Data halls feed their racks from an overhead busway and change the rack layout often. Their technicians need a busway tap-off unit: a box that plugs onto the side of the busway and feeds three rack power strips through cords. One person fits or removes it by hand, without tools, with its own circuits off and the units beside it running. Once its live contacts have touched, a unit that is let go must stay on the busway. On a straight push the earth must connect first; on a straight pull it must part last.

The hall is indoors at 0 to 40 °C. All three circuits may run fully loaded, without a fan.

It is a middle-priced product, at 3,000 a year. The maker is a sheet-metal and switchgear shop. It pays for dedicated tools only for small parts, and it assembles by hand.

Left and right are seen from the busway.

| Item | Target or limit |
|---|---|
| Supply | 208Y/120 V, 60 Hz |
| Outlets | three of 20 A, 120 V, each switched and protected to 10 kA; NEMA L5-20R on cords of 0.9, 1.5 and 2.1 m |
| Space along the busway | 290 mm |
| Depth from busway face, without cords | 200 mm |
| Mass with cords | 10 kg |
| Lifting load | 300 N |
| Outward pull on cords | 150 N |
| Push to fit | 150 N |
| Live parts to earthed metal | 12.7 mm through air |
| Busway housing | guides 144 mm apart |
| Busway ribs | 3 mm thick, far faces 23.4 mm behind the face, tips 81.5 mm above and 94.5 mm below the middle |
| Plug opening | takes a nose 67.5 × 121.5 mm, 5 mm deep |
| Bars | 3.2 mm thick, 22.2 mm pitch, edges 4.9 mm behind the face; from the top L1, unused, L2, N, L3 |
| Earth tab | 20 mm wide, from the face inward; top 69.3 mm above the middle, centre 90 mm left of the opening's |

## Design

## What the last 17 mm must do

The brief is mostly about the order of events as the box goes on. The box seats on screw heads 3.6 mm high, so at home the busway's face lies 3.6 mm from the back plate. From there I set how far each part reaches:

| Distance before home | Event |
|---|---|
| 17 mm | flared guide rails meet the housing |
| 16 mm | earth spring meets its tab |
| 10.5 mm | rails have centred the box |
| 9.5 mm | latch's first tooth drops behind the upper rib |
| 7 mm | jaws touch the bars |

The earth leads by 9 mm. The upper rail carries the weight, about 100 N at the mass limit.

## Choices that the limits settle

| Question | Chosen | Alternative | Why it loses |
|---|---|---|---|
| What guides the box? | steel rails | the insulator's nose | it enters 4.4 mm before home, after the jaws touch |
| Where do the breakers sit? | in front of the jaws, on a bridge | beside the jaws | 125 mm of insulator flange + 104 mm of rail + 4 mm of walls + 63 mm of side fittings = 296 mm, over 290 |
| How are the jaws held? | loose in slots | screwed down | a bar more than 0.5 mm off centre leaves one leaf |
| Top catch? | two teeth | one tooth | it drops only in the last millimetre, so a box let go earlier is not held |
| Bottom catch? | sprung hook | a second latch | a latch needs play to drop, so it cannot draw the box in |

## Jaws that find their bars

Each jaw is two 1 mm phosphor bronze leaves riveted to a 2 mm copper tail. The tips close to 2.2 mm, so a 3.2 mm bar spreads each leaf by 0.5 mm. As a cantilever, 3EIδ/L³ gives 16 N if the leaf bends from the rivet's axis (22 mm) and 28 N from the rivet head's edge (18.5 mm). I expect about 21 N.

At the rivet hole the tail carries 20 / (8.6 × 2) = 1.2 A/mm².

The slot leaves 0.3 mm each way. With about 2° of rocking over 32 mm, the tips float 1.4 mm each way. The insulator's cap traps the tails and covers the terminals, which are live ahead of the breakers.

The earth spring is 0.8 mm phosphor bronze. Its tongue rides up on the tab, which lifts the crest by 1.8 mm.

## Latch above, hook below

The latch pivots 22 mm below the upper rib's tip. A push on its ramp therefore lifts it, and a pull on its tooth shuts it. At home its slot drops 6.5 mm over the rib. Lifting it 9° raises the home tooth 14.5 mm, about 8 mm clear. The spring has 24 coils of 0.9 mm wire, about 1.05 N/mm, and is stretched 10 mm when shut: 10.5 N.

The hook is a 5 mm rod. The user pushes it 7 mm, turns it 120° and lets go; I estimate 52 N to push and 43 N drawing the box in. The rod leans 12° away from the wall. Parallel to the wall it would lie 11.5 mm off, and the knob's 14.5 mm arms would foul.

## Box and handle

A drawn shell would need a large tool, so the box is folded from 2 mm sheet: a body, a back plate, a front cover and a bottom that slides out through a notch in the back plate. The cord glands sit in the front wall, so the bottom comes out without disturbing them.

The handle is a 19 × 2.5 mm strip. With 300 N at its middle and the corners free to turn, 300 × 217.5 / 4 / 19.8 = 824 MPa. Even with rigid corners it is half that, which would bend mild steel. So the bow is 42CrMo4, hardened to 34 HRC, which yields at roughly 900 MPa. Its four rivets pass through the side walls and the top's flanges.

## How each family is made

| Pieces | Material | Process | What it asks |
|---|---|---|---|
| Body, back plate, bottom, cover | steel DC01, 2 mm | laser, press brake, powder coat; print on the cover | common thickness, reliefs, masked earth points |
| Guide rails | steel DC01, 1.5 mm | laser, brake, spot weld, coat | flat feet for electrodes |
| Bridge | steel DC01, 3 mm | laser, brake, zinc | holes away from bends |
| Latch, hook bracket | steel S235 | laser, brake; zinc or powder | play for the coat |
| Handle bow | 42CrMo4 | bend soft, harden, zinc | corner radius 5 mm |
| Jaw leaves | phosphor bronze | progressive die, silver plate | bends of 3.5 mm radius |
| Tails | copper | compound die, bend, silver plate | relief beside the bend |
| Earth spring | phosphor bronze | laser, bend, nickel plate | wings clear of the main bend |
| Insulator and cap | PA6-GF30 V0 | injection moulding | draft, even walls, cored bosses |
| Knob; grip | PA6-GF30; TPE | moulding; overmoulding | draft |
| Hook; bottom's locking rod | S355; stainless 304 | bend and drill; saw | holes clear of the bend |
| Springs | stainless 304, spring steel | coiling | preload |

Breakers, neutral block, 35 mm rail, earth bar, glands, corded connectors, terminals and fasteners are bought.

## Bench order

1. Press in nuts and studs, weld the rails and the bottom's rod, then coat with threads and earth points masked, and print the cover.
2. Rivet the jaws, slide them into the insulator, connect the leads and close the cap.
3. Build the insulator, earth parts and bridge onto the back plate.
4. Fit handle, hook, latch and glands to the body, then screw on the back plate.
5. Clip in breakers and neutral block, and wire the cords.
6. Slide in the bottom, fit the cover, and test earth continuity, polarity and high voltage.

## Against the brief

| Target | Verdict |
|---|---|
| Supply and three protected outlets | breakers and connectors met by their ratings; the jaws and the earth path to be tested at 20 A and at fault current |
| 290 mm spacing | met: 272 mm shut, 278 mm at the widest point of the hook's turn |
| 200 mm depth | met: 179 mm to the glands' clamps |
| 10 kg | met: about 5.6 kg of steel parts, 1.7 kg of cords and connectors, 1.2 kg of the rest = 8.5 kg |
| 300 N lift | met by calculation: 824 MPa in the bow if its corners turned freely, against a yield of roughly 900 MPa; the riveted legs restrain them, so the true stress is lower |
| 150 N cord pull | not met, as the hook's 43 N spring gives way (see below the table); the hook's strength is to be tested: 150 N on the hook gives 1,800 N·mm upright and 830 N·mm sideways, about 250 MPa at the rod's cross hole, and S355 yields at 355; but the cords pull well to the left of the hook, which can load it more |
| 150 N push | to be tested with the twin latch; estimate 110 N without it |
| 12.7 mm air | met at the jaws: 13.7 mm in a straight line from an end jaw's rivet to the window's edge, and the insulator's wall between them makes the air path longer; met at the breakers as drawn, whose screw holes end 15.5 mm behind the earthed cover: the bridge's top lies 79 mm from the back plate's outer face, and 6 mm more would leave only 9.5 mm; the screws' depth is to be checked on the bought breaker |
| Busway fit | drawn to all given sizes; to be tested on a gauge |
| Earth first and last | met on a straight push or pull: the earth makes and parts at 16 mm, the jaws at 7 to 8.4 mm |
| Stays on if let go | not met askew, open while the latch is held up (see below the table), to be tested straight: on a straight push the first tooth drops at 9.5 mm, where the rails still bear, and the jaws touch at 7 mm, or about 8.4 mm on a bar 1 mm off centre (a tooth that dropped at 8.5 mm would leave only 0.1 mm there); but a box pushed on askew can touch sooner, and the latch holds only its left side. A twin latch on the right must lift with it but drop on its own, to catch whichever side leads; the hold of one latch alone is to be tested. A box pushed on bottom first can still touch too soon, so it must go on top first (see below the table) |
| No tools, neighbours running | met as drawn: knob, latch and handle work by hand, and the knob turns within the 290 mm; the flap and the latches' link, not drawn yet, must do the same |
| 40 °C, full load | to be tested; an estimated 12 W over 0.2 m² at 7 W/m²K is about 9 K, so the breakers sit in air of at least 49 °C; their maker's derating must show that they carry 20 A there, or the box needs vents or other breakers |
| Middle price | not costed; parts, tools and bench time must be priced at 3,000 a year before release |

I accept none of these weak spots. A cord pull that loads the hook beyond its spring's 43 N draws it out by up to 5 mm before the knob stops it, which costs the lowest jaw most of its 5 mm wipe. At 20 A that jaw could burn, so a sprung flap must drop into that gap under the knob when the hook is shut, and be lifted by a finger to open it. The flap's hinge and spring, clear of the turning knob, are still to be worked out, as is the link that lifts both latches but lets each drop alone. The model that follows has neither the flap nor the twin latch, and it can't be released without both. Tipping the box off by the handle parts the earth first, so the bottom must be eased out first. The brief sets the order only for a straight pull, and the rails end too soon to enforce it at a tilt, so the cover is printed with: top first on, bottom first off. With the latch held up, nothing but the user's hand stops a fall. The latch springs shut when let go, but a user who holds it up and loses the handle drops the box. That stays open: either a further catch must hold the box until the latch has been let go once, or the buyer must say whether the user's grip is enough, and that answer isn't in yet. The finger gap under the grip is only about 25 mm, tight for gloves, so the bow needs longer legs.

design.py (build123d, millimetres) builds the pieces and their assembly, and ends with product, the parts list, where each made piece names the folder of its shop programs. Its other words: bodies: what moves as one, the first standing still; joins: how the copies of a body hold; joints: a tree, each at 0 in the pose drawn; after: joints that move first; holds_by: the pair that keeps a setting, or hand, or load; stops: copies that meet at the end of a range; springs: their two ends; cables: drawn only; order: each copy with the way it comes from, and how far; show: about six seconds of the product at work; part_of: the larger machine; yearly: how many are made in a year; spec: the ratings, loads, sizes and flows of such a product; turn: leaves its place by turning; tools: tool points with their payload. Part 1 of 2:

FILE: design.py
"""Busway tap-off unit, 3 x 20 A. The back plate's outer face is y = 0; the busway lies toward -y."""
from math import atan2, copysign, cos, degrees, hypot, radians, sin, tan

from build123d import *


# Enclosure
WIDTH, HEIGHT, DEPTH = 215, 305, 140
SHEET, BEND_R = 2, 1.5
SIDE_X, FRONT_Y, CORNER = WIDTH / 2, DEPTH - SHEET, SHEET + BEND_R
LIP, RELIEF, SEAM = 22, 2, 0.2
RIGHT_LIP_Z, LEFT_LIP_Z, TOP_LIP_W, FOOT_LIP_END = (12, 275), (12, 200), 26, 112
FOOT_LIP = 23
TIE_YS, TIE_DROP, TIE_RIVET = (10, 66), 35, (20, 292)  # flanges of the top, riveted inside the side walls
SCREW_X, TOP_SCREW_X, TOP_SCREW_Z = 96, 63.5, 293
PLATE_SCREWS = [(-TOP_SCREW_X, TOP_SCREW_Z), (TOP_SCREW_X, TOP_SCREW_Z),
                *[(SCREW_X, z) for z in (254, 114, 34)], *[(-SCREW_X, z) for z in (163.5, 34)]]
PLATE_CLIP, NOTCH_W, NOTCH_TOP = 3, 152, 24.5
BOTTOM_W, BOTTOM_LIP_TOP, BOTTOM_GAP = WIDTH - 2 * CORNER, 21, 0.8
ROD_D, ROD_L, ROD_Z = 6, 149, BOTTOM_LIP_TOP  # it runs under the notch's edge and keeps the bottom plate down on the body's feet
BOTTOM_TAB_W, BOTTOM_TAB_H, BOTTOM_SCREWS = 140, 21, [(-50, 15), (50, 15)]
COVER_W, COVER_H, COVER_Z, COVER_EDGE = 200, 226, 185, 8
OPENING_W, OPENING_H, OPENING_X = 165, 186, -7.5  # set to the left, so that a driver reaches the ground bar straight on
COVER_SCREWS = [(i * (COVER_W / 2 - COVER_EDGE), COVER_Z + j * (COVER_H / 2 - COVER_EDGE)) for i in (-1, 1) for j in (-1, 1)]
GLAND_XS, GLAND_Z, GLAND_HOLE = (-50, 0, 50), 48, 20.2  # M20 x 1.5 to EN 62444
BODY_STUD, COVER_STUD = (-SIDE_X, 100, 215), (-55, DEPTH, 255)  # earth studs
CLEAR = {4: 4.5, 6: 6.6}
CLINCH = {4: (5.4, 7.9, 2), 5: (6.4, 8.7, 2), 6: (8.7, 11, 4)}  # hole, body, height
RIVET_HOLE, COATED_RIVET_HOLE, STUD_D, DOME_H = 4.1, 4.3, 5, 3.6

# The busway that it fits, to the maker's own sizes. Before home, the flares meet its housing at 17, the earth makes at 16,
# the rails have centred the unit at 10.5, the latch's first tooth drops at 9.5, and the jaws touch at 7.
BUS_Z, RAIL_GAP = 166.5, 144
BUS_FACE_Y = -DOME_H  # the heads of the back plate's screws seat on it
BUS_RIB_Y, BUS_RIB_T = -27, 3  # far face of its two ribs
BUS_TOP, BUS_BOTTOM = 248, 72  # the ribs' tips, 176 apart
BUS_BAR_Y, BUS_BAR_T = -8.5, 3.2  # edge of the bars, behind finger-safe slots
BUS_EARTH_Z, BUS_EARTH_W = 235.8, 20  # top of the earth tab, which starts at the face in a notch of the housing

# Rails that straddle the busway's housing; the upper one carries the weight
RAIL_T, RAIL_FOOT, RAIL_SHELF, RAIL_FLARE, RAIL_HOLE = 1.5, 26, 15, 5.5, 9
RAIL_LEFT, UPPER_RAIL_RIGHT, LOWER_RAIL_RIGHT, RAIL_SLOT_L = -105.5, 59, 73, 25
NUT_Z = 82.5  # of the nuts in the rails' feet, from the busway's middle

# Ground spring and bar
GROUND_X, GROUND_SCREW_PITCH, GROUND_WINDOW = -81.5, 32, (36, 6.5)
GROUND_Z = BUS_Z + NUT_Z - GROUND_SCREW_PITCH / 2
GROUND_SCREWS = [(GROUND_X, GROUND_Z + i * GROUND_SCREW_PITCH / 2) for i in (-1, 1)]
GROUND_T, GROUND_R, GROUND_LIFT, GROUND_HOLE = 0.8, 1.6, 1.8, 4.2
GROUND_W, GROUND_ARM_W = GROUND_WINDOW[0] - 0.5, BUS_EARTH_W + 5  # it fills the window's width, and can't swivel
GROUND_ROOT = Vector(SHEET + GROUND_T / 2, 4.6)  # y and z of its bends
GROUND_CREST = Vector(-17.5, BUS_EARTH_Z - GROUND_LIFT - GROUND_Z + 0.2)
TONGUE_W, TONGUE_TIP = 16.5, GROUND_CREST + (-6, 5.5)
WING_KNEE, WING_X, WING_DROP, WING_W = 13.7, 16, 3.2, 7
ARM_NECK, TONGUE_NECK = -5.5, -1  # where it narrows, from the middle of each flat
GROUND_FOOT_L, BAR_SPACER = 24, 3  # the spacers leave the foot room to bend
BAR_W, BAR_H, BAR_L, BAR_WAYS = 9, 10, 60, (-24, -8, 0, 8, 24)
BAR_Y = SHEET + GROUND_T + BAR_SPACER

# Insulator: five bays, from the top L1, empty, L2, N, L3
CUP_X, CUP_W, CUP_H, CUP_R, WALL, DRAFT = 8.5, 67.5, 121.5, 13, 2.5, 1
CUP_PLAY = 0.5
RIM_H = 4.4 - BUS_FACE_Y  # it enters the plug-in opening and holds the unit along the busway
FLOOR_Y, RIB_Y, BOSS_Y, PEG_Y = 17.5, 8, 8.5, 12
PITCH = 22.2
BAYS = [i * PITCH for i in (2, 1, 0, -1, -2)]
LINE_BAYS, NEUTRAL_BAY = BAYS[::2], BAYS[3]
JAW_BAYS = [*LINE_BAYS, NEUTRAL_BAY]
RIB_DROP, BOSS_DROP, PEG_D, PILOT = 16, 7.5, 7.5, 2.8
BOSS_D, LINE_BOSS_X, NEUTRAL_BOSS_X = 16, -19, 30
SLOT_H, PORT_X0, PORT_X1, PORT_DROP = 2.6, 5.2, 20.8, 14.5
CUP_SCREWS = [(-44, NUT_Z), (-44, -NUT_Z), (63.5, -BOSS_DROP)]
CUP_FLANGE = [(-53, -91), (-30, -91), (60, -80), (72, -22), (72, 7), (60, 80), (-30, 91), (-53, 91)]
BARRIER_DROP, BARRIER_H, POSTS, POST_D = 17.5, 8, [(-22, -68), (22, 68)], 8
RESTS = [(-27 if z in LINE_BAYS else 22, z - BOSS_DROP) for z in JAW_BAYS]
CAP_Y, CAP_X0, CAP_X1, CAP_H, CAP_R = 32.5, -47, 56, 152, 8
FENCE_Y, FENCE_T, LEAD_NOTCH = 24.5, 2.2, 5  # a wall round the terminals, which the cap closes

# Jaws. Each is trapped between floor and cap with play: it shifts 0.3 and rocks 2 degrees, so its tips float 1.4 each way.
JAW_W, JAW_TIP, JAW_GAP, LEAF_T, LEAF_R = 12.7, 7, BUS_BAR_T - 1, 1, 3.5
JAW_WIPE, JAW_PLAY = 5, 0.4
JAW_REACH = JAW_WIPE + LEAF_R + LEAF_T - BUS_BAR_Y
HEEL_Y, KNEE_Y, BELLY_Y, LEAF_LEAN = FLOOR_Y - JAW_PLAY / 2, 2, -3.5, 8
TAIL_T, TAIL_Y, TAIL_H, TAIL_HOLE, TANG_Y, JAW_RIVET_Y = 2, FLOOR_Y + 2 * WALL, 15, 3.8, 1, 8.5
LINE_LUG_X, NEUTRAL_LUG_X = LINE_BOSS_X - 2, NEUTRAL_BOSS_X - 2
LUG_T, LUG_REACH, LUG_TUBE = 1.7, 18.25, 5.5
LOCK_T, WASHER_T = {4: 0.9, 5: 1.2}, 1  # spring washers and plain ones

# Breaker bridge, with a 35 x 7.5 rail to EN 60715 and devices to DIN 43880
BRIDGE_X, BRIDGE_Z, BRIDGE_SCREW_DX, BRIDGE_SCREW_DZ = -5, 170, 14, 230
BRIDGE_W, BRIDGE_T, BRIDGE_SPAN, BRIDGE_FOOT, BRIDGE_Y = 40, 3, 202, 22, 79  # it keeps the breakers' screws clear of the cover
BRIDGE_SCREWS = [(BRIDGE_X + i * BRIDGE_SCREW_DX / 2, BRIDGE_Z + j * BRIDGE_SCREW_DZ / 2) for i in (-1, 1) for j in (-1, 1)]
DIN_W, DIN_H, DIN_Z, DIN_ENDS, DIN_SCREW_XS = 35, 7.5, 190, (-40, 64), (BRIDGE_X - 12, BRIDGE_X + 12)
DIN_Y = BRIDGE_Y + DIN_H
POLE, BREAKER_H, SHOULDER_Y, NOSE_H, NOSE_Y, ENTRY_Y = 18, 103, 44, 45, 62, 18
POLE_XS = (-POLE, 0, POLE)
TOGGLE_Y, TOGGLE_R, TOGGLE_THROW = 58, 7, 70
BLOCK_W, BLOCK_H, BLOCK_WAYS, CLAMP_W = 26, 60, (-8, 0, 8), 8
BLOCK_X = 1.5 * POLE + BLOCK_W / 2
CLAMP_XS = (-1.5 * POLE - CLAMP_W / 2, BLOCK_X + BLOCK_W / 2 + CLAMP_W / 2)
CORD_D, CONNECTOR_D, CONNECTOR_L, CONNECTOR_YS = 11.5, 48, 95, (280, 310, 340)

# Handle
STRAP_W, STRAP_T, STRAP_R = 19, 2.5, 5
HANDLE_Y, HANDLE_Z = 51, 333.5
HANDLE_LEG, HANDLE_RIVET_ZS = 61, (295, 279)
GRIP_COAT, GRIP_DROP, GRIP_SWELL, GRIP_SWELL_L, GRIP_RAMP = 1.5, 10, 1, 152, 4

# Top latch, about its pivot, which lies below the rib: a push on a ramp lifts the latch, and a pull on a tooth shuts it
LATCH_Y, LATCH_Z, LATCH_T, LATCH_LIFT = 65, 226, 3, 9  # pivot
LATCH_NOSE, LATCH_TOP, LATCH_LOW = -112, 52.5, 15.5
LATCH_RAMP = (8, BUS_TOP + 3 - LATCH_Z - LATCH_LOW)  # it starts 3 above the rib
THUMB_W, THUMB_L = 10.5, 48.5
CATCH_PLAY = 2  # behind the rib, at the tooth's tip, which swings toward the rib as it rises
CATCH_Y, CATCH_W, CATCH_H, CATCH_LEAN = BUS_RIB_Y - CATCH_PLAY - LATCH_Y, 7.5, 15, 8
FIRST_CATCH, FIRST_CATCH_H, TOOTH_LAND = 8.8, 4.5, 1  # a first tooth holds the unit before the jaws touch
LATCH_STOP, LATCH_POST_Y = (-30, 30), 30
LATCH_TAIL = [(-45, LATCH_LOW), (-10, -12), (38, -8), (38, 8), (-20, 40)]
SHOULDER_D, SHOULDER_L, ANCHOR_D, ANCHOR_L, LATCH_WASHER = 8, 4, 4, 12, 0.5
PIVOT_HOLE = SHOULDER_D + 0.1  # reamed
POST_L, NECK_D, NECK_W, NECK_AT = 10, 2.4, 1.4, 7.9  # the latch's spring post, DIN 1469
LATCH_SPRING_D, LATCH_SPRING_WIRE, LATCH_SPRING_L = 7, 0.9, 43  # its length is taken inside its hooks
LATCH_SPRING_AT = Vector(-SIDE_X - LATCH_WASHER - NECK_AT, LATCH_Y + LATCH_POST_Y, LATCH_Z - NECK_D / 2)
LATCH_SCREWS = [(LATCH_Y, LATCH_Z), (LATCH_Y + LATCH_STOP[0], LATCH_Z + LATCH_STOP[1]),
                (LATCH_SPRING_AT.Y, LATCH_SPRING_AT.Z + LATCH_SPRING_L - ANCHOR_D / 2)]

# Lower hook: its y runs along the rod from the first ear, and leans away from the wall.
# Pushed, turned up and let go, it draws the rib in with 43 N. It opens toward the box, so a pull turns it against its stop.
HOOK_AT, HOOK_LEAN = Vector(119, 1.5, BUS_BOTTOM - 5.5), 12
HOOK_D, HOOK_R, HOOK_REACH, HOOK_RISE = 5, 7.5, 30, 21.5  # the rib holds it 2 out from its rest
HOOK_PUSH, HOOK_TURN = 7, 120
EAR_W, EAR_GAP, EAR_TIP, EAR_HOLE, EAR_BEND_R = 19, 59, 8.5, 5.4, 1.6
FAR_EAR_W, BRACKET_RIVET_YS = 26, (21, 45)
EARS = EAR_GAP + 2 * SHEET
KNOB_D, KNOB_ARM, KNOB_T, HUB_D, HUB_L = 29, 6.5, 4, 11, 10
KNOB_POINTER = 22  # it points down when the hook is shut
HOOK_END = EARS + HOOK_PUSH + HUB_L
PIN_D, PIN_L, KNOB_PIN_L = 2, 8, 10
GUIDE_D, GUIDE_FREE, GUIDE_L, GUIDE_PIN_Y = 2.5, 2.9, 24, 54.5  # ISO 8752: outside its hole the pin keeps its free diameter
STOP_PIN_Y, KNOB_PIN_Y = -PIN_D / 2, HOOK_END - HUB_L + 4
FORK_X, FORK_TOP, FORK_PLAY = 7.5, 5.5, 0.6
FORK_LOW = (FORK_X * sin(radians(HOOK_TURN)) - GUIDE_D / 2) / -cos(radians(HOOK_TURN))
HOOK_SEAT_Y = GUIDE_PIN_Y - GUIDE_D / 2 - WASHER_T
HOOK_SPRING_D, HOOK_SPRING_WIRE, HOOK_SPRING_L = 7.8, 1.1, HOOK_SEAT_Y - SHEET
HOOK_FRAME = Location(HOOK_AT, (0, 0, -HOOK_LEAN))
HOOK_AXIS = Vector(sin(radians(HOOK_LEAN)), cos(radians(HOOK_LEAN)), 0)
HOOK_SIDE = HOOK_AXIS.cross(Vector(0, 0, 1))

LEFT, RIGHT, BACK, FRONT, DOWN, UP = (-1, 0, 0), (1, 0, 0), (0, -1, 0), (0, 1, 0), (0, 0, -1), (0, 0, 1)
ON = (Align.CENTER, Align.CENTER, Align.MIN)
UNDER = (Align.CENTER, Align.CENTER, Align.MAX)


def across(y):
    """Sketch plane (x, z) at depth y; its normal points to the busway."""
    return Plane.XZ.offset(-y)


def facing(point, way, x_dir=None):
    return Plane(point, x_dir=x_dir, z_dir=way).location


def span(u0, u1, v0, v1, mode=Mode.ADD):
    """A rectangle between its edges."""
    with Locations(((u0 + u1) / 2, (v0 + v1) / 2)):
        Rectangle(abs(u1 - u0), abs(v1 - v0), mode=mode)


def holes(plane, points, d, depth=SHEET):
    """Holes from a plane, against its normal."""
    with Locations(plane), Locations(*points):
        Cylinder(d / 2, depth, align=UNDER, mode=Mode.SUBTRACT)


def folded(plane, points, length, t=SHEET, r=BEND_R):
    """Bent sheet: points lie on the middle of its section, r is the inside radius."""
    with BuildPart() as sheet:
        with BuildSketch(plane):
            with BuildLine():
                FilletPolyline(*points, radius=r + t / 2)
            trace(line_width=t)
        extrude(amount=length, dir=plane.z_dir)
    return sheet.part


def turn_in(middle, inward, along_wall, length, height):
    """Bends a flange in from a wall's edge, between two reliefs; middle lies on the outer corner."""
    plane = Plane(middle, x_dir=inward, z_dir=Vector(inward).cross(Vector(along_wall)))
    with Locations(plane):
        edge = (Align.MIN, Align.MIN, Align.CENTER)
        Box(SHEET, CORNER, length, align=edge, mode=Mode.SUBTRACT)
        with Locations(*[(0, 0, i * (length + RELIEF) / 2) for i in (-1, 1)]):
            Box(SHEET, CORNER + RELIEF, RELIEF, align=edge, mode=Mode.SUBTRACT)
    with BuildSketch(plane) as section:
        with Locations((CORNER, CORNER)):
            Circle(CORNER)
            Circle(BEND_R, mode=Mode.SUBTRACT)
        span(0, CORNER, 0, CORNER, Mode.INTERSECT)
        span(CORNER, height, 0, SHEET)
    extrude(section.sketch, amount=length / 2, both=True)


def corners(part, t):
    """The edges that run through a sheet's thickness."""
    return part.edges().filter_by(GeomType.LINE).filter_by(lambda e: abs(e.length - t) < 1e-4)


def make_body():
    mid_x, mid_y, mid_z, flat_x = SIDE_X - SHEET / 2, FRONT_Y - SHEET / 2, HEIGHT - SHEET / 2, SIDE_X - CORNER
    with BuildPart() as body:
        add(folded(Plane.XY.offset(CORNER), [(-mid_x, SHEET), (-mid_x, mid_y), (mid_x, mid_y), (mid_x, SHEET)], HEIGHT - 2 * CORNER))
        add(folded(Plane.YZ.offset(-flat_x), [(mid_y, 0), (mid_y, mid_z), (SHEET, mid_z)], 2 * flat_x))
        with BuildSketch(across(FRONT_Y - CORNER)):  # sides and top close up to a seam
            span(SEAM + SHEET - SIDE_X, SIDE_X - SHEET - SEAM, HEIGHT - SHEET, HEIGHT)
            for i in (-1, 1):
                span(i * (SIDE_X - SHEET), i * SIDE_X, CORNER, HEIGHT - SHEET - SEAM)
        extrude(amount=FRONT_Y - CORNER - SHEET)
        for i, (z0, z1) in ((-1, LEFT_LIP_Z), (1, RIGHT_LIP_Z)):
            turn_in((i * SIDE_X, SHEET, (z0 + z1) / 2), (-i, 0, 0), FRONT, z1 - z0, LIP)
            turn_in((i * TOP_SCREW_X, SHEET, HEIGHT), DOWN, FRONT, TOP_LIP_W, LIP)
            turn_in((i * (SIDE_X - SHEET - SEAM), sum(TIE_YS) / 2, HEIGHT), DOWN, (-i, 0, 0), TIE_YS[1] - TIE_YS[0], TIE_DROP)
            foot = [(i * (SIDE_X - FOOT_LIP), SHEET / 2), (i * mid_x, SHEET / 2), (i * mid_x, 2 * CORNER)]
            add(folded(across(FOOT_LIP_END), foot, FOOT_LIP_END - SHEET))
        holes(across(SHEET), PLATE_SCREWS, CLINCH[6][0])
        with BuildSketch(across(FRONT_Y)):  # wiring opening
            with Locations((OPENING_X, COVER_Z)):
                RectangleRounded(OPENING_W, OPENING_H, 6)
        extrude(amount=SHEET, mode=Mode.SUBTRACT)
        front, left, right = across(FRONT_Y - SHEET), Plane.YZ.offset(SHEET - SIDE_X), Plane.YZ.offset(SIDE_X)
        holes(front, COVER_SCREWS, CLINCH[4][0])
        holes(front, BOTTOM_SCREWS, CLEAR[4])
        holes(front, [(x, GLAND_Z) for x in GLAND_XS], GLAND_HOLE)
        holes(right, [TIE_RIVET, *[(HANDLE_Y, z) for z in HANDLE_RIVET_ZS]], RIVET_HOLE, WIDTH)
        holes(right, [(y, HOOK_AT.Z) for y in BRACKET_RIVET_YS], RIVET_HOLE)
        holes(left, LATCH_SCREWS[:2], 6.2)
        holes(left, LATCH_SCREWS[2:], 3.2)
        holes(left, [BODY_STUD[1:]], STUD_D)
    return body.part


PLATE_NUTS = [*BRIDGE_SCREWS, *GROUND_SCREWS, *[(CUP_X + x, BUS_Z + z) for x, z in CUP_SCREWS]]


def make_back_plate():
    with BuildPart() as plate:
        with BuildSketch(across(SHEET)) as blank:
            span(-SIDE_X, SIDE_X, SHEET + CORNER, HEIGHT)
            chamfer(blank.vertices(), PLATE_CLIP)
            span(-NOTCH_W / 2, NOTCH_W / 2, 0, NOTCH_TOP, Mode.SUBTRACT)
            with Locations((CUP_X, BUS_Z)):
                RectangleRounded(CUP_W + 2 * CUP_PLAY, CUP_H + 2 * CUP_PLAY, CUP_R + CUP_PLAY, mode=Mode.SUBTRACT)
            with Locations((GROUND_X, BUS_Z + RAIL_GAP / 2)):
                Rectangle(*GROUND_WINDOW, align=(Align.CENTER, Align.MAX), mode=Mode.SUBTRACT)
        extrude(amount=SHEET)
        holes(across(0), PLATE_SCREWS, CLEAR[6])
        holes(across(0), PLATE_NUTS, CLINCH[4][0])
    return plate.part


def rail(side, right):
    """A guide rail with a flared lip, above (1) or below (-1) the busway's middle."""
    shelf = (RAIL_GAP + RAIL_T) / 2
    section = [(-RAIL_T / 2, RAIL_GAP / 2 + RAIL_FOOT), (-RAIL_T / 2, shelf), (-RAIL_SHELF, shelf), (-RAIL_SHELF - RAIL_FLARE, shelf + RAIL_FLARE)]
    with BuildPart() as guide:
        add(folded(Plane.YZ.offset(RAIL_LEFT), [(y, side * z) for y, z in section], right - RAIL_LEFT, RAIL_T, RAIL_T))
        fillet(corners(guide, RAIL_T).group_by(lambda e: side * e.center().Z)[-1], 7)
        fillet(corners(guide, RAIL_T).group_by(Axis.Y)[0], 5)
    return guide.part


def make_upper_rail():
    with BuildPart() as upper:
        add(rail(1, UPPER_RAIL_RIGHT))
        with BuildSketch(across(0)):  # room for two nuts of the back plate
            with Locations((GROUND_X, NUT_Z)):
                Circle(RAIL_HOLE / 2)
            with Locations((CUP_X + CUP_SCREWS[0][0] + RAIL_SLOT_L / 4, NUT_Z)):
                SlotOverall(RAIL_SLOT_L, RAIL_HOLE)
        extrude(amount=RAIL_T, mode=Mode.SUBTRACT)
    return upper.part


def make_lower_rail():
    with BuildPart() as lower:
        add(rail(-1, LOWER_RAIL_RIGHT))
        holes(across(-RAIL_T), [(CUP_X + CUP_SCREWS[1][0], -NUT_Z)], RAIL_HOLE, RAIL_T)
    return lower.part


def make_bottom_plate():
    lip_y, mid_z, end = -BOTTOM_GAP - SHEET / 2, 1.5 * SHEET, FRONT_Y - SHEET
    with BuildPart() as bottom:
        add(folded(Plane.YZ.offset(-BOTTOM_W / 2), [(lip_y, BOTTOM_LIP_TOP), (lip_y, mid_z), (end, mid_z)], BOTTOM_W))
        chamfer(corners(bottom, SHEET).group_by(Axis.Z)[-1], 2.5)
        turn_in((0, end, SHEET), UP, BACK, BOTTOM_TAB_W, BOTTOM_TAB_H)  # passes through the back plate's notch
        holes(across(end - SHEET), BOTTOM_SCREWS, CLINCH[4][0])
    return bottom.part

def make_key_rod():
    with BuildPart() as rod:
        Cylinder(ROD_D / 2, ROD_L, rotation=(0, 90, 0))
    return rod.part


def make_front_cover():
    with BuildPart() as cover:
        with BuildSketch(across(DEPTH)):
            with Locations((0, COVER_Z)):
                RectangleRounded(COVER_W, COVER_H, 5)
            with Locations((0, DIN_Z)):
                Rectangle(len(POLE_XS) * POLE + 2, NOSE_H + 2, mode=Mode.SUBTRACT)
        extrude(amount=SHEET)
        holes(across(FRONT_Y), COVER_SCREWS, CLEAR[4])
        holes(across(FRONT_Y), [COVER_STUD[::2]], STUD_D)
    return cover.part

def make_bridge():
    foot_y, top_y, leg = SHEET + BRIDGE_T / 2, BRIDGE_Y - BRIDGE_T / 2, BRIDGE_SPAN / 2
    half = [(top_y, leg), (foot_y, leg), (foot_y, leg + BRIDGE_FOOT)]
    with BuildPart() as bridge:
        add(folded(Plane.YZ.offset(-BRIDGE_W / 2), [(y, -z) for y, z in half[::-1]] + half, BRIDGE_W, BRIDGE_T, BRIDGE_T))
        holes(across(SHEET), [(x - BRIDGE_X, z - BRIDGE_Z) for x, z in BRIDGE_SCREWS], CLEAR[4], BRIDGE_T)
        holes(across(BRIDGE_Y - BRIDGE_T), [(x - BRIDGE_X, DIN_Z - BRIDGE_Z) for x in DIN_SCREW_XS], CLINCH[4][0], BRIDGE_T)
    return bridge.part


def make_ground_spring():
    """Drawn relaxed. The earth tab passes between the wings and lifts the crest, which presses with 30 N; the foot gives above its screw."""
    section = [(GROUND_ROOT.X, -GROUND_FOOT_L), GROUND_ROOT, GROUND_CREST, TONGUE_TIP]
    wings = [(-WING_X, -WING_DROP), (-WING_KNEE, 0), (WING_KNEE, 0), (WING_X, -WING_DROP)]
    with BuildPart() as spring:
        add(folded(Plane.YZ.offset(-GROUND_W / 2), section, GROUND_W, GROUND_T, GROUND_R))
        undersides = spring.faces().filter_by(GeomType.PLANE).filter_by(lambda f: f.normal_at().Z < -0.7).sort_by(Axis.Y)[:2]
        tongue, arm = (Plane(face.center(), x_dir=RIGHT, z_dir=face.normal_at()).offset(-GROUND_T / 2) for face in undersides)
        for plane, start, width in ((arm, ARM_NECK, GROUND_ARM_W), (tongue, TONGUE_NECK, TONGUE_W)):
            with BuildSketch(plane):
                for i in (-1, 1):
                    span(i * width / 2, i * GROUND_W, start, GROUND_W)
            extrude(amount=10, both=True, mode=Mode.SUBTRACT)
        fillet(corners(spring, GROUND_T).group_by(Axis.Y)[0], 3.5)
        add(folded(Plane(arm.origin, x_dir=RIGHT, z_dir=arm.y_dir), wings, WING_W, GROUND_T, GROUND_R))
        chamfer(corners(spring, GROUND_T).filter_by(lambda e: abs(abs(e.center().X) - WING_X) < 0.1).group_by(Axis.Y)[0], 2)  # lead-in of the wings
        holes(across(SHEET), [(0, -GROUND_SCREW_PITCH / 2)], GROUND_HOLE, GROUND_T)
    return spring.part


def cap_outline(y, inset):
    with BuildSketch(across(y)) as outline:
        with Locations(((CAP_X0 + CAP_X1) / 2, 0)):
            RectangleRounded(CAP_X1 - CAP_X0 - 2 * inset, CAP_H - 2 * inset, CAP_R - inset)
    return outline.sketch


def make_insulator():
    flange_y, rear_y = SHEET + WALL, FLOOR_Y + WALL
    pegs = [(0, z - BOSS_DROP) for z in BAYS]
    bosses = [(LINE_BOSS_X if z in LINE_BAYS else NEUTRAL_BOSS_X, z - BOSS_DROP) for z in BAYS]
    with BuildPart() as room:  # the open room in the cup, between its ribs and bosses
        with BuildSketch(across(-RIM_H)):
            RectangleRounded(CUP_W - 2 * WALL, CUP_H - 2 * WALL, CUP_R - WALL)
        extrude(amount=-RIM_H - FLOOR_Y, taper=DRAFT)
        fillet(room.edges().group_by(Axis.Y)[-1], 0.6)
        with BuildSketch(across(FLOOR_Y)):
            with Locations(*[(0, z - RIB_DROP) for z in BAYS[:-1]]):
                Rectangle(CUP_W, 2)
        extrude(amount=FLOOR_Y - RIB_Y, taper=2 * DRAFT, mode=Mode.SUBTRACT)
        for points, d, top in ((bosses, BOSS_D + 0.3, BOSS_Y), (pegs, PEG_D, PEG_Y)):
            with BuildSketch(across(FLOOR_Y)):
                with Locations(*points):
                    Circle(d / 2)
            extrude(amount=FLOOR_Y - top, taper=DRAFT, mode=Mode.SUBTRACT)
        with BuildSketch(across(FLOOR_Y)):  # a web ties each peg to the rib below it
            for _, z in pegs:
                span(-1, 1, z, z + BOSS_DROP - RIB_DROP)
        extrude(amount=FLOOR_Y - PEG_Y, taper=DRAFT, mode=Mode.SUBTRACT)
    with BuildPart() as fence:
        for inset, taper, mode in ((0, DRAFT / 2, Mode.ADD), (FENCE_T, -DRAFT / 2, Mode.SUBTRACT)):
            extrude(cap_outline(flange_y, inset), amount=flange_y - FENCE_Y, taper=taper, mode=mode)
        with BuildSketch(across(flange_y)):  # a web ties each post to it
            for x, z in POSTS:
                span(x - 1.2, x + 1.2, z, copysign(CAP_H / 2 - 1, z))
        extrude(amount=flange_y - FENCE_Y + 1, taper=DRAFT / 2)
    with BuildPart() as cup:
        with BuildSketch(across(SHEET)) as outline:
            RectangleRounded(CUP_W, CUP_H, CUP_R)
        extrude(outline.sketch, amount=SHEET + RIM_H, taper=DRAFT)
        chamfer(cup.edges().group_by(Axis.Y)[0], 1.2)
        extrude(outline.sketch, amount=SHEET - rear_y, taper=DRAFT)
        with BuildSketch(across(flange_y)) as flange:
            Polygon(*CUP_FLANGE, align=None)
            fillet(flange.vertices(), 8)
        extrude(amount=WALL)
        fillet(cup.faces().filter_by(Axis.Y).filter_by_position(Axis.Y, flange_y, flange_y)[0].inner_wires().edges(), 1)
        add(fence.part)
        with BuildSketch(across(rear_y)):  # barriers between the tails
            with Locations(*[(0, z - BARRIER_DROP) for z in BAYS[:-1]]):
                Rectangle(CUP_W - 2, 1.8)
        extrude(amount=-BARRIER_H, taper=DRAFT)
        with BuildSketch(across(rear_y)):  # a rest beside each terminal takes the screwdriver's push
            with Locations(*RESTS):
                Rectangle(1.8, 10)
        extrude(amount=rear_y - TAIL_Y, taper=DRAFT)
        for y0, y1, points, d in ((rear_y, TAIL_Y, pegs, PEG_D), (flange_y, CAP_Y, POSTS, POST_D + 1)):  # seats of tails and cap
            with BuildSketch(across(y0)):
                with Locations(*points):
                    Circle(d / 2)
            extrude(amount=y0 - y1, taper=DRAFT)
        add(room.part, mode=Mode.SUBTRACT)
        with BuildSketch(across(rear_y)):  # a jaw enters by the square port and slides into the slot
            for z in BAYS:
                span(-JAW_W / 2 - 0.2, PORT_X1, z - SLOT_H / 2, z + SLOT_H / 2)
                span(PORT_X0, PORT_X1, z, max(z - PORT_DROP, WALL + 1 - CUP_H / 2))
        extrude(amount=WALL, mode=Mode.SUBTRACT)
        for y0, y1, points, d in ((rear_y, BOSS_Y + 2, bosses, BOSS_D - 4), (TAIL_Y, PEG_Y + 2, pegs, PILOT + 0.2),
                                  (CAP_Y, CAP_Y - 12, POSTS, PILOT), (SHEET, CAP_Y - 14, POSTS, POST_D / 2)):  # cored holes
            with BuildSketch(across(y0)):
                with Locations(*points):
                    Circle(d / 2)
                Rectangle(CUP_W - 2 * WALL, CAP_H, mode=Mode.INTERSECT)  # they stop short of the side wall
            extrude(amount=y0 - y1, taper=DRAFT / 2, mode=Mode.SUBTRACT)
        holes(across(SHEET), CUP_SCREWS, CLEAR[4], WALL)
    return cup.part


def make_insulator_cap():
    keeper_y = TAIL_Y + TAIL_T + JAW_PLAY
    with BuildPart() as cap:
        for inset, top, mode in ((0, CAP_Y + WALL, Mode.ADD), (2, CAP_Y, Mode.SUBTRACT)):
            extrude(cap_outline(FENCE_Y, inset), amount=FENCE_Y - top, taper=DRAFT, mode=mode)
            fillet(cap.edges().filter_by_position(Axis.Y, top - 0.01, top + 0.01), 3 - inset)
        for x, bays in ((CAP_X0, LINE_BAYS), (CAP_X1, [NEUTRAL_BAY])):  # notches for the leads
            with BuildSketch(Plane.YZ.offset(x)):
                with Locations(*[(FENCE_Y + LEAD_NOTCH / 2, z - BOSS_DROP) for z in bays]):
                    Trapezoid(LEAD_NOTCH, LEAD_NOTCH, 85, rotation=-90)
            extrude(amount=3, both=True, mode=Mode.SUBTRACT)
        for y0, y1, d, mode in ((CAP_Y, keeper_y, PEG_D, Mode.ADD), (keeper_y, TAIL_Y - 2.5, PILOT, Mode.ADD),  # a cored keeper and its pin trap each tail
                                (CAP_Y + WALL, keeper_y + 2, PEG_D / 2, Mode.SUBTRACT)):
            with BuildSketch(across(y0)):
                with Locations(*[(0, z - BOSS_DROP) for z in JAW_BAYS]):
                    Circle(d / 2)
            extrude(amount=y0 - y1, taper=DRAFT, mode=mode)
        holes(across(CAP_Y), POSTS, 3.8, WALL)
    return cap.part


def make_jaw_leaf():
    """It bellies out and leans back in, so that only its rolled tip bears on the bar."""
    mid_z, tip_y, roll = (TAIL_T + LEAF_T) / 2, LEAF_T / 2 - JAW_REACH, LEAF_R + LEAF_T / 2
    tip_z = (JAW_GAP + LEAF_T) / 2 + roll * (1 - tan(radians(45 + LEAF_LEAN / 2)))
    belly_z = tip_z + (BELLY_Y - tip_y) * tan(radians(LEAF_LEAN))
    section = [(HEEL_Y, mid_z), (KNEE_Y, mid_z), (BELLY_Y, belly_z), (tip_y, tip_z), (tip_y, JAW_TIP)]
    with BuildPart() as leaf:
        add(folded(Plane.YZ.offset(-JAW_W / 2), section, JAW_W, LEAF_T, LEAF_R))
        holes(Plane.XY.offset(TAIL_T / 2 + LEAF_T), [(0, JAW_RIVET_Y)], RIVET_HOLE, LEAF_T)
    return leaf.part


def tail(lug_x):
    """The tang between two leaves, bent down behind the floor and run sideways to a terminal."""
    side, mid_y = (1 if lug_x > 0 else -1), TAIL_Y + TAIL_T / 2
    with BuildPart() as strip:
        add(folded(Plane.YZ.offset(-JAW_W / 2), [(TANG_Y, 0), (mid_y, 0), (mid_y, -TAIL_H)], JAW_W, TAIL_T, TAIL_T))
        with BuildSketch(across(TAIL_Y + TAIL_T)):
            span(side * JAW_W / 2, lug_x + side * TAIL_H / 2, -TAIL_H, 0)
            span(side * JAW_W / 2, side * (JAW_W / 2 + 2.4), -4.5, 0, Mode.SUBTRACT)
        extrude(amount=TAIL_T)
        fillet(corners(strip, TAIL_T).filter_by(Axis.Y).filter_by(lambda e: abs(e.center().X) > JAW_W / 2 + 1 or e.center().Z < -4), 0.9)
        fillet(corners(strip, TAIL_T).group_by(Axis.Y)[0], 1)
        holes(Plane.XY.offset(TAIL_T / 2), [(0, JAW_RIVET_Y)], RIVET_HOLE, TAIL_T)
        holes(across(TAIL_Y), [(0, -BOSS_DROP)], TAIL_HOLE, TAIL_T)
        holes(across(TAIL_Y), [(lug_x, -BOSS_DROP)], CLINCH[5][0], TAIL_T)
    return strip.part


def make_line_tail():
    return tail(LINE_LUG_X)


def make_neutral_tail():
    return tail(NEUTRAL_LUG_X)


def bow(drop):
    x = SIDE_X + STRAP_T / 2
    return [(-x, -drop), (-x, 0), (x, 0), (x, -drop)]


def make_handle_bow():
    with BuildPart() as strap:
        add(folded(across(STRAP_W / 2), bow(HANDLE_LEG), STRAP_W, STRAP_T, STRAP_R))
        fillet(corners(strap, STRAP_T).group_by(Axis.Z)[0], 4)
        holes(Plane.YZ.offset(WIDTH), [(0, z - HANDLE_Z) for z in HANDLE_RIVET_ZS], RIVET_HOLE, 2 * WIDTH)
    return strap.part


def make_grip():
    half_t, half_l = STRAP_T / 2 + GRIP_COAT, GRIP_SWELL_L / 2
    swell = [(half_l + GRIP_RAMP, -half_t), (half_l + GRIP_RAMP, half_t), (half_l, half_t + GRIP_SWELL), (-half_l, half_t + GRIP_SWELL)]
    with BuildPart() as grip:
        with BuildSketch(Plane.XZ):
            with BuildLine():
                FilletPolyline(*bow(GRIP_DROP), radius=STRAP_R + STRAP_T / 2)
            trace(line_width=2 * half_t)
            Polygon(*swell, *[(-x, -z) for x, z in swell], align=None)
        extrude(amount=STRAP_W / 2 + GRIP_COAT)
        draft(grip.faces() - grip.faces().filter_by(Axis.Y), Plane.XZ, DRAFT)
        fillet(grip.edges().group_by(Axis.Y)[0].filter_by(lambda e: e.center().Z > 1 - GRIP_DROP), GRIP_COAT)
        mirror(about=Plane.XZ)
        add(make_handle_bow(), mode=Mode.SUBTRACT)
    return grip.part


def make_top_latch():
    """Its inner face is x = 0. The nose rides up on the busway's top rib, which passes the first tooth and drops into the slot."""
    knee, mid_z, lean = LATCH_TOP - 2 * LATCH_T, LATCH_TOP - LATCH_T / 2, tan(radians(CATCH_LEAN))
    stop_r, stop_angle = hypot(*LATCH_STOP), degrees(atan2(LATCH_STOP[1], LATCH_STOP[0]))
    play = 0.3
    slack = degrees(play / 2 / stop_r)
    first = CATCH_Y - FIRST_CATCH
    with BuildPart() as latch:
        with BuildSketch(Plane.YZ) as blank:
            Polygon((LATCH_NOSE, knee), (LATCH_NOSE, LATCH_LOW + LATCH_RAMP[1]), (LATCH_NOSE + LATCH_RAMP[0], LATCH_LOW),
                    *LATCH_TAIL, (LATCH_NOSE + THUMB_L, knee), align=None)
            fillet(blank.vertices().filter_by(lambda v: v.X > LATCH_NOSE + THUMB_L + 1), 5)
            with Locations((0, LATCH_LOW)):
                Polygon((CATCH_Y, 0), (CATCH_Y + CATCH_W, 0), (CATCH_Y + CATCH_W, CATCH_H), (CATCH_Y + lean * CATCH_H, CATCH_H), align=None, mode=Mode.SUBTRACT)
                Polygon((first, 0), (CATCH_Y - TOOTH_LAND, 0), (first + lean * FIRST_CATCH_H + BUS_RIB_T, FIRST_CATCH_H),
                        (first + lean * FIRST_CATCH_H, FIRST_CATCH_H), align=None, mode=Mode.SUBTRACT)
            Circle(PIVOT_HOLE / 2, mode=Mode.SUBTRACT)
            with BuildLine(mode=Mode.PRIVATE) as way:  # the stop screw's slot
                CenterArc((0, 0), stop_r, stop_angle + slack, LATCH_LIFT - 2 * slack)
            SlotArc(way.edge(), SHOULDER_D + play, mode=Mode.SUBTRACT)
            with Locations((LATCH_POST_Y, 0)):
                Circle(ANCHOR_D / 2, mode=Mode.SUBTRACT)
        extrude(amount=-LATCH_T)
        add(folded(across(LATCH_NOSE + THUMB_L), [(-LATCH_T / 2, knee - 1), (-LATCH_T / 2, mid_z), (-THUMB_W, mid_z)], THUMB_L, LATCH_T, LATCH_T))
        fillet(corners(latch, LATCH_T).group_by(Axis.X)[0], 4)
    return latch.part


def make_hook_bracket():
    """In the hook's frame: two ears square to the rod, on a base that lies on the side wall.
    The far ear ends in a fork. Its slot locks the guide pin when the hook is shut, and its long prong stops the pin's two ends."""
    y0, y1, fork_x = SHEET / 2, EARS - SHEET / 2, FORK_X + SHEET / 2
    pushed, pin_r = GUIDE_PIN_Y - HOOK_PUSH, GUIDE_FREE / 2
    wall = Plane(HOOK_FRAME.inverse() * Plane.YZ.offset(SIDE_X + SHEET).location)

    def base(y):
        return (SIDE_X + SHEET / 2 - HOOK_AT.X) / cos(radians(HOOK_LEAN)) - y * tan(radians(HOOK_LEAN)), y

    with BuildPart() as bracket:
        for width, section, radius in ((EAR_W, [(EAR_TIP, y0), base(y0), base(14)], 5), (FAR_EAR_W, [base(12), base(y1), (FORK_X - EAR_BEND_R, y1)], 4)):
            ear = folded(Plane.XY.offset(EAR_W / 2 - width), section, width, SHEET, EAR_BEND_R)
            add(ear.fillet(radius, corners(ear, SHEET).group_by(Axis.X)[-1]))
        add(folded(Plane.XY.offset(-FORK_LOW), [(0, y1), (fork_x, y1), (fork_x, pushed - GUIDE_D)], FORK_LOW + FORK_TOP, SHEET, EAR_BEND_R))
        with BuildSketch(Plane.YZ.offset(FORK_X)):
            span(pushed, GUIDE_PIN_Y + GUIDE_D, -pin_r, pin_r + FORK_PLAY)
            span(pushed - GUIDE_D, pushed + pin_r + FORK_PLAY, -pin_r, FORK_TOP)
        extrude(amount=SHEET, mode=Mode.SUBTRACT)
        holes(across(0), [(0, 0)], EAR_HOLE, EARS)
        holes(wall, [(y, HOOK_AT.Z) for y in BRACKET_RIVET_YS], COATED_RIVET_HOLE)
    return bracket.part


HOOK_PINS = [(STOP_PIN_Y, PIN_D), (GUIDE_PIN_Y, GUIDE_D), (KNOB_PIN_Y, PIN_D)]


def make_hook():
    with BuildPart() as hook:
        with BuildLine(Plane.YZ):
            FilletPolyline((HOOK_END, 0), (-HOOK_REACH, 0), (-HOOK_REACH, HOOK_RISE), radius=HOOK_R)
        with BuildSketch(across(HOOK_END)):
            Circle(HOOK_D / 2)
        sweep()
        chamfer(hook.edges().group_by(Axis.Z)[-1] + hook.edges().group_by(Axis.Y)[-1], 0.5)
        for y, d in HOOK_PINS:
            holes(Plane.YZ.offset(HOOK_D), [(y, 0)], d, 2 * HOOK_D)
    return hook.part


def make_knob(drilled=True):
    with BuildPart() as knob:
        with BuildSketch(across(HOOK_END)):
            for angle in (0, 90):
                RectangleRounded(KNOB_D, KNOB_ARM, 0.8, rotation=angle)
            Polygon((-KNOB_ARM / 2, 1 - KNOB_D / 2), (-1, -KNOB_POINTER), (1, -KNOB_POINTER), (KNOB_ARM / 2, 1 - KNOB_D / 2), align=None)
        extrude(amount=KNOB_T, taper=DRAFT)
        with BuildSketch(across(HOOK_END)):
            Circle(HUB_D / 2)
        extrude(amount=HUB_L, taper=DRAFT)
        with BuildSketch(across(HOOK_END - HUB_L)):
            Circle(HOOK_D / 2 + 0.12)
        extrude(amount=-HUB_L, taper=DRAFT / 2, mode=Mode.SUBTRACT)
        if drilled:
            holes(Plane.YZ.offset(HUB_D), [(KNOB_PIN_Y, 0)], PIN_D, 2 * HUB_D)
    return knob.part


def ring(bore, outside, height):
    with BuildPart() as tube:
        Cylinder(outside / 2, height, align=ON)
        Cylinder(bore / 2, height, align=ON, mode=Mode.SUBTRACT)
    return tube.part


def make_latch_spring():  # hooked round the latch's post and over its anchor
    return ring(LATCH_SPRING_D - 2 * LATCH_SPRING_WIRE, LATCH_SPRING_D, LATCH_SPRING_L)


def make_hook_spring():
    return ring(HOOK_SPRING_D - 2 * HOOK_SPRING_WIRE, HOOK_SPRING_D, HOOK_SPRING_L)


# Bought parts, by their outer sizes

def make_pan_screw(d, length, head_d, head_h):
    with BuildPart() as screw:
        Cylinder(head_d / 2, head_h, align=ON)
        fillet(screw.edges().sort_by(Axis.Z)[-1], head_h / 2)
        with Locations((0, 0, head_h)), PolarLocations(0, 2, angular_range=180):
            Box(d, d / 5, head_h / 2, align=UNDER, mode=Mode.SUBTRACT)
        Cylinder(d / 2, length, align=UNDER)
        chamfer(screw.edges().sort_by(Axis.Z)[0], d / 10)
    return screw.part

def make_dome_screw():
    with BuildPart() as screw:
        with BuildSketch(Plane.XZ):
            with BuildLine():
                Polyline((0, DOME_H), (0, -10), (3, -10), (3, 0), (6.5, 0), (6.5, 0.6))
                TangentArc((0, DOME_H), (6.5, 0.6), tangent=(1, 0))
            make_face()
        revolve(axis=Axis.Z)
        with BuildSketch(Plane.XY.offset(1)):  # six-lobe recess
            Circle(3.2)
            with PolarLocations(3.6, 6):
                Circle(1.3, mode=Mode.SUBTRACT)
        extrude(amount=3, mode=Mode.SUBTRACT)
    return screw.part


def make_shoulder_screw(d, length, thread_d, thread_l, head_d, head_h):
    with BuildPart() as screw:
        Cylinder(thread_d / 2, thread_l, align=UNDER)
        Cylinder(d / 2, length, align=ON)
        with Locations((0, 0, length)):
            Cylinder(head_d / 2, head_h, align=ON)
        with BuildSketch(Plane.XY.offset(length + head_h)):
            RegularPolygon(d / 4, 6, major_radius=False)
        extrude(amount=-head_h / 2, mode=Mode.SUBTRACT)
    return screw.part


def make_nut(d, flats, height):
    with BuildPart() as nut:
        with BuildSketch():
            RegularPolygon(flats / 2, 6, major_radius=False)
            Circle(d / 2, mode=Mode.SUBTRACT)
        extrude(amount=height)
    return nut.part


def make_lock_nut(d, flats, hex_h, height):
    with BuildPart() as nut:
        add(make_nut(d, flats, hex_h))
        add(ring(d, 0.9 * flats, height))
    return nut.part


def make_clinch_nut(d):
    hole, outside, height = CLINCH[d]
    with BuildPart() as nut:
        Cylinder(outside / 2, height, align=ON)
        Cylinder(hole / 2, 0.9, align=UNDER)
        Hole(d / 2)
    return nut.part

def make_pin(d, length, align=Align.CENTER):
    with BuildPart() as pin:
        Cylinder(d / 2, length, align=align)
    return pin.part


def make_spring_post():
    with BuildPart() as post:
        Cylinder(ANCHOR_D / 2, POST_L, align=ON)
        with Locations((0, 0, NECK_AT - NECK_W / 2)):
            add(ring(NECK_D, ANCHOR_D + 1, NECK_W), mode=Mode.SUBTRACT)
    return post.part


def make_toothed_washer(d):
    with BuildPart() as washer:
        with BuildSketch():
            Circle(d)
            Circle(d / 2 + 0.15, mode=Mode.SUBTRACT)
            with PolarLocations(d, 8):
                Rectangle(d / 2, 1, mode=Mode.SUBTRACT)
        extrude(amount=GROUND_T)
    return washer.part


def make_solid_rivet():
    grip = TAIL_T + 2 * LEAF_T
    with BuildPart() as rivet:
        with BuildSketch(Plane.XZ):
            with BuildLine():
                TangentArc((0, 2.4), (3.5, 0), tangent=(1, 0))
                Polyline((3.5, 0), (2, 0), (2, -grip), (3.5, -grip))
                TangentArc((0, -grip - 2.4), (3.5, -grip), tangent=(1, 0))
                Line((0, 2.4), (0, -grip - 2.4))
            make_face()
        revolve(axis=Axis.Z)
    return rivet.part


def make_blind_rivet(grip):
    with BuildPart() as rivet:
        with BuildSketch(Plane.XZ):
            Polygon((1.2, 1.7), (1.2, -grip - 4), (2.2, -grip - 4), (2.9, -grip - 1.6), (2.9, -grip), (2, -grip), (2, 0), (4.2, 0), (4.2, 0.6), align=None)
        revolve(axis=Axis.Z)
    return rivet.part


def make_lug():
    with BuildPart() as lug:
        with BuildSketch():
            Circle(4.75)
            span(0, LUG_REACH - 7, -2.5, 2.5)
            Circle(2.65, mode=Mode.SUBTRACT)
        extrude(amount=LUG_T)
        with Locations(facing((LUG_REACH, 0, LUG_TUBE / 2), LEFT)):
            Cylinder(LUG_TUBE / 2, 9, align=ON)
            Cylinder(1.9, 7, align=ON, mode=Mode.SUBTRACT)
    return lug.part


def make_ground_bar():
    with BuildPart() as bar:
        Box(BAR_W, BAR_H, BAR_L, align=(Align.CENTER, Align.MIN, Align.CENTER))
        holes(across(0), [(0, i * GROUND_SCREW_PITCH / 2) for i in (-1, 1)], CLEAR[4], BAR_H)
        holes(Plane.YZ.offset(BAR_W / 2), [(BAR_H / 2, z) for z in BAR_WAYS], 4, BAR_W - 2)
        with Locations(across(BAR_H)), Locations(*[(0, z) for z in BAR_WAYS]):  # its clamp screws
            Cylinder(2.5, 3, align=UNDER)
    return bar.part


def make_din_rail():
    half = [(0.5 - DIN_H, 13), (-0.5, 13), (-0.5, DIN_W / 2)]
    with BuildPart() as top_hat:
        add(folded(Plane.YZ.offset(DIN_ENDS[0]), [(y, -z) for y, z in half[::-1]] + half, DIN_ENDS[1] - DIN_ENDS[0], 1, 0.8))
        holes(across(-DIN_H), [(x, 0) for x in DIN_SCREW_XS], CLEAR[4], 1)
    return top_hat.part


def rail_device(width, height, depth):
    """A housing whose two catches snap behind the rail's edges."""
    half = [(0, DIN_W / 2 + 0.1), (-1.1, DIN_W / 2 + 0.1), (-1.1, DIN_W / 2 - 0.6), (-5, DIN_W / 2 + 1), (-5, height / 2), (depth, height / 2)]
    with BuildPart() as housing:
        with BuildSketch(Plane.YZ):
            Polygon(*[(y, -z) for y, z in half], *half[::-1], align=None)
        extrude(amount=width / 2 - 0.05, both=True)
    return housing.part


def make_breaker():
    with BuildPart() as breaker:
        add(rail_device(POLE, BREAKER_H, SHOULDER_Y))
        with BuildSketch(Plane.YZ):
            span(SHOULDER_Y, NOSE_Y, -NOSE_H / 2, NOSE_H / 2)
        extrude(amount=POLE / 2 - 0.05, both=True)
        with BuildSketch(Plane.YZ):  # the toggle's pocket; its ends are the stops
            with Locations((TOGGLE_Y, 0)):
                Circle(TOGGLE_R + 0.1)
                for angle in (-TOGGLE_THROW / 2, TOGGLE_THROW / 2):
                    Rectangle(16, 5, rotation=angle, align=(Align.MIN, Align.CENTER))
        extrude(amount=7.1, both=True, mode=Mode.SUBTRACT)
        for z in (BREAKER_H / 2, 10 - BREAKER_H / 2):  # line and load terminals
            holes(Plane.XY.offset(z), [(0, ENTRY_Y)], 7, 10)
        holes(across(SHOULDER_Y - 8), [(0, i * (BREAKER_H / 2 - 8)) for i in (-1, 1)], 7, 8)
    return breaker.part


def make_toggle():
    with BuildPart() as toggle:
        with BuildSketch(Plane.YZ):
            Circle(TOGGLE_R)
            Rectangle(16, 5, rotation=-TOGGLE_THROW / 2, align=(Align.MIN, Align.CENTER))
        extrude(amount=7, both=True)
    return toggle.part


def make_neutral_block():
    with BuildPart() as block:
        add(rail_device(BLOCK_W, BLOCK_H, 36))
        holes(Plane.XY.offset(BLOCK_H / 2), [(0, ENTRY_Y)], 7, 10)
        holes(Plane.XY.offset(10 - BLOCK_H / 2), [(x, ENTRY_Y) for x in BLOCK_WAYS], 5, 10)
    return block.part


def make_gland():
    with BuildPart() as gland:
        add(make_nut(CORD_D, 25, 17))
        Cylinder(12, 27, align=ON)
        fillet(gland.edges().sort_by(Axis.Z)[-1], 4.5)
        with Locations((0, 0, 32)):  # the saddle clamp and its two screws
            Box(30, 18, 10)
            with GridLocations(21, 0, 2, 1):
                Cylinder(3, 23, rotation=(90, 0, 0))
        Cylinder(10, 9, align=UNDER)
        Hole(CORD_D / 2)
    return gland.part


def make_connector():
    """NEMA L5-20R; the cord enters at z = 0."""
    with BuildPart() as connector:
        with BuildSketch(Plane.XZ):
            Polygon((0, 8), (CORD_D / 2, 8), (CORD_D / 2, 0), (14, 0), (CONNECTOR_D / 2, 30), (CONNECTOR_D / 2, CONNECTOR_L - 2),
                    (CONNECTOR_D / 2 - 2, CONNECTOR_L), (0, CONNECTOR_L), align=None)
        revolve(axis=Axis.Z)
        with BuildSketch(Plane.XY.offset(CONNECTOR_L)):
            for angle, arc in ((60, 60), (190, 45), (305, 45)):
                with BuildLine(mode=Mode.PRIVATE) as way:
                    CenterArc((0, 0), 11.5, angle, arc)
                SlotArc(way.edge(), 2.4)
        extrude(amount=-22, mode=Mode.SUBTRACT)
    return connector.part


def in_cup(x, y, z):
    return Vector(CUP_X + x, y, BUS_Z + z)


def on_hook(y):
    return HOOK_AT + HOOK_AXIS * y


TERMINALS = [in_cup(LINE_LUG_X if z in LINE_BAYS else NEUTRAL_LUG_X, TAIL_Y + TAIL_T, z - BOSS_DROP) for z in JAW_BAYS]
LEAD_WAYS = [LEFT, LEFT, LEFT, RIGHT]
EARTHS = [facing(BODY_STUD, RIGHT, BACK), facing(COVER_STUD, BACK, DOWN)]

if __name__ == "__main__":
    clinch = {d: make_clinch_nut(d) for d in CLINCH}
    m4 = {length: make_pan_screw(4, length, 8, 3.1) for length in (8, 12, 20)}
    lock = {4: ring(4.1, 7.6, LOCK_T[4]), 5: ring(5.1, 9.2, LOCK_T[5])}
    m5, tapping, dome_screw = make_pan_screw(5, 10, 9.5, 3.7), make_pan_screw(3.5, 13, 6.6, 2.9), make_dome_screw()
    leaf, line_tail, solid_rivet, lug = make_jaw_leaf(), make_line_tail(), make_solid_rivet(), make_lug()
    shoulder_screw = make_shoulder_screw(SHOULDER_D, SHOULDER_L, 6, 11, 13, 5.5)
    breaker, toggle, gland, connector = make_breaker(), make_toggle(), make_gland(), make_connector()
    assembly = Compound(children=[
        Location() * make_body(),  # Body-1
        Location() * make_back_plate(),  # Back plate-1
        Location((0, 0, BUS_Z)) * make_upper_rail(),  # Upper rail-1
        Location((0, 0, BUS_Z)) * make_lower_rail(),  # Lower rail-1
        Location() * make_bottom_plate(),  # Bottom plate-1
        Location((0, ROD_D / 2 - BOTTOM_GAP, ROD_Z)) * make_key_rod(),  # Key rod-1
        Location() * make_front_cover(),  # Front cover-1
        *[facing((x, 0, z), BACK, RIGHT) * dome_screw for x, z in PLATE_SCREWS],  # Dome screw
        *[facing((x, 2 * SHEET, z), FRONT) * clinch[6] for x, z in PLATE_SCREWS],  # Body nut
        *[facing((x, 0, z), BACK) * clinch[4] for x, z in PLATE_NUTS],  # Plate nut
        *[facing((x, FRONT_Y - SHEET, z), BACK) * clinch[4] for x, z in COVER_SCREWS],  # Cover nut
        *[facing((x, DEPTH, z), FRONT) * m4[8] for x, z in COVER_SCREWS],  # Cover screw
        *[facing((x, FRONT_Y - 2 * SHEET, z), BACK) * clinch[4] for x, z in BOTTOM_SCREWS],  # Bottom nut
        *[facing((x, FRONT_Y, z), FRONT) * make_toothed_washer(4) for x, z in BOTTOM_SCREWS],  # Bottom washer
        *[facing((x, FRONT_Y + GROUND_T, z), FRONT) * m4[8] for x, z in BOTTOM_SCREWS],  # Bottom screw
        Location(in_cup(0, 0, 0)) * make_insulator(),  # Insulator-1
        Location(in_cup(0, 0, 0)) * make_insulator_cap(),  # Insulator cap-1
        *[facing(in_cup(x, SHEET + WALL, z), FRONT) * ring(4.3, 12, WASHER_T) for x, z in CUP_SCREWS],  # Insulator washer
        *[facing(in_cup(x, SHEET + WALL + WASHER_T, z), FRONT) * m4[8] for x, z in CUP_SCREWS],  # Insulator screw
        *[facing(in_cup(x, CAP_Y + WALL, z), FRONT) * tapping for x, z in POSTS],  # Cap screw
        *[Location(in_cup(0, 0, z)) * line_tail for z in LINE_BAYS],  # Line tail
        Location(in_cup(0, 0, NEUTRAL_BAY)) * make_neutral_tail(),  # Neutral tail-1
        *[Location(in_cup(0, 0, z), (0, turn, 0)) * leaf for z in JAW_BAYS for turn in (0, 180)],  # Jaw leaf
        *[Location(in_cup(0, JAW_RIVET_Y, z + TAIL_T / 2 + LEAF_T)) * solid_rivet for z in JAW_BAYS],  # Jaw rivet
        *[facing(p - (0, TAIL_T, 0), BACK) * clinch[5] for p in TERMINALS],  # Terminal nut
        *[facing(p, FRONT, way) * lug for p, way in zip(TERMINALS, LEAD_WAYS)],  # Ring terminal
        *[facing(p + (0, LUG_T, 0), FRONT) * lock[5] for p in TERMINALS],  # Terminal lock washer
        *[facing(p + (0, LUG_T + LOCK_T[5], 0), FRONT) * m5 for p in TERMINALS],  # Terminal screw
        Location((GROUND_X, 0, GROUND_Z)) * make_ground_spring(),  # Ground spring-1
        Location((GROUND_X, BAR_Y, GROUND_Z)) * make_ground_bar(),  # Ground bar-1
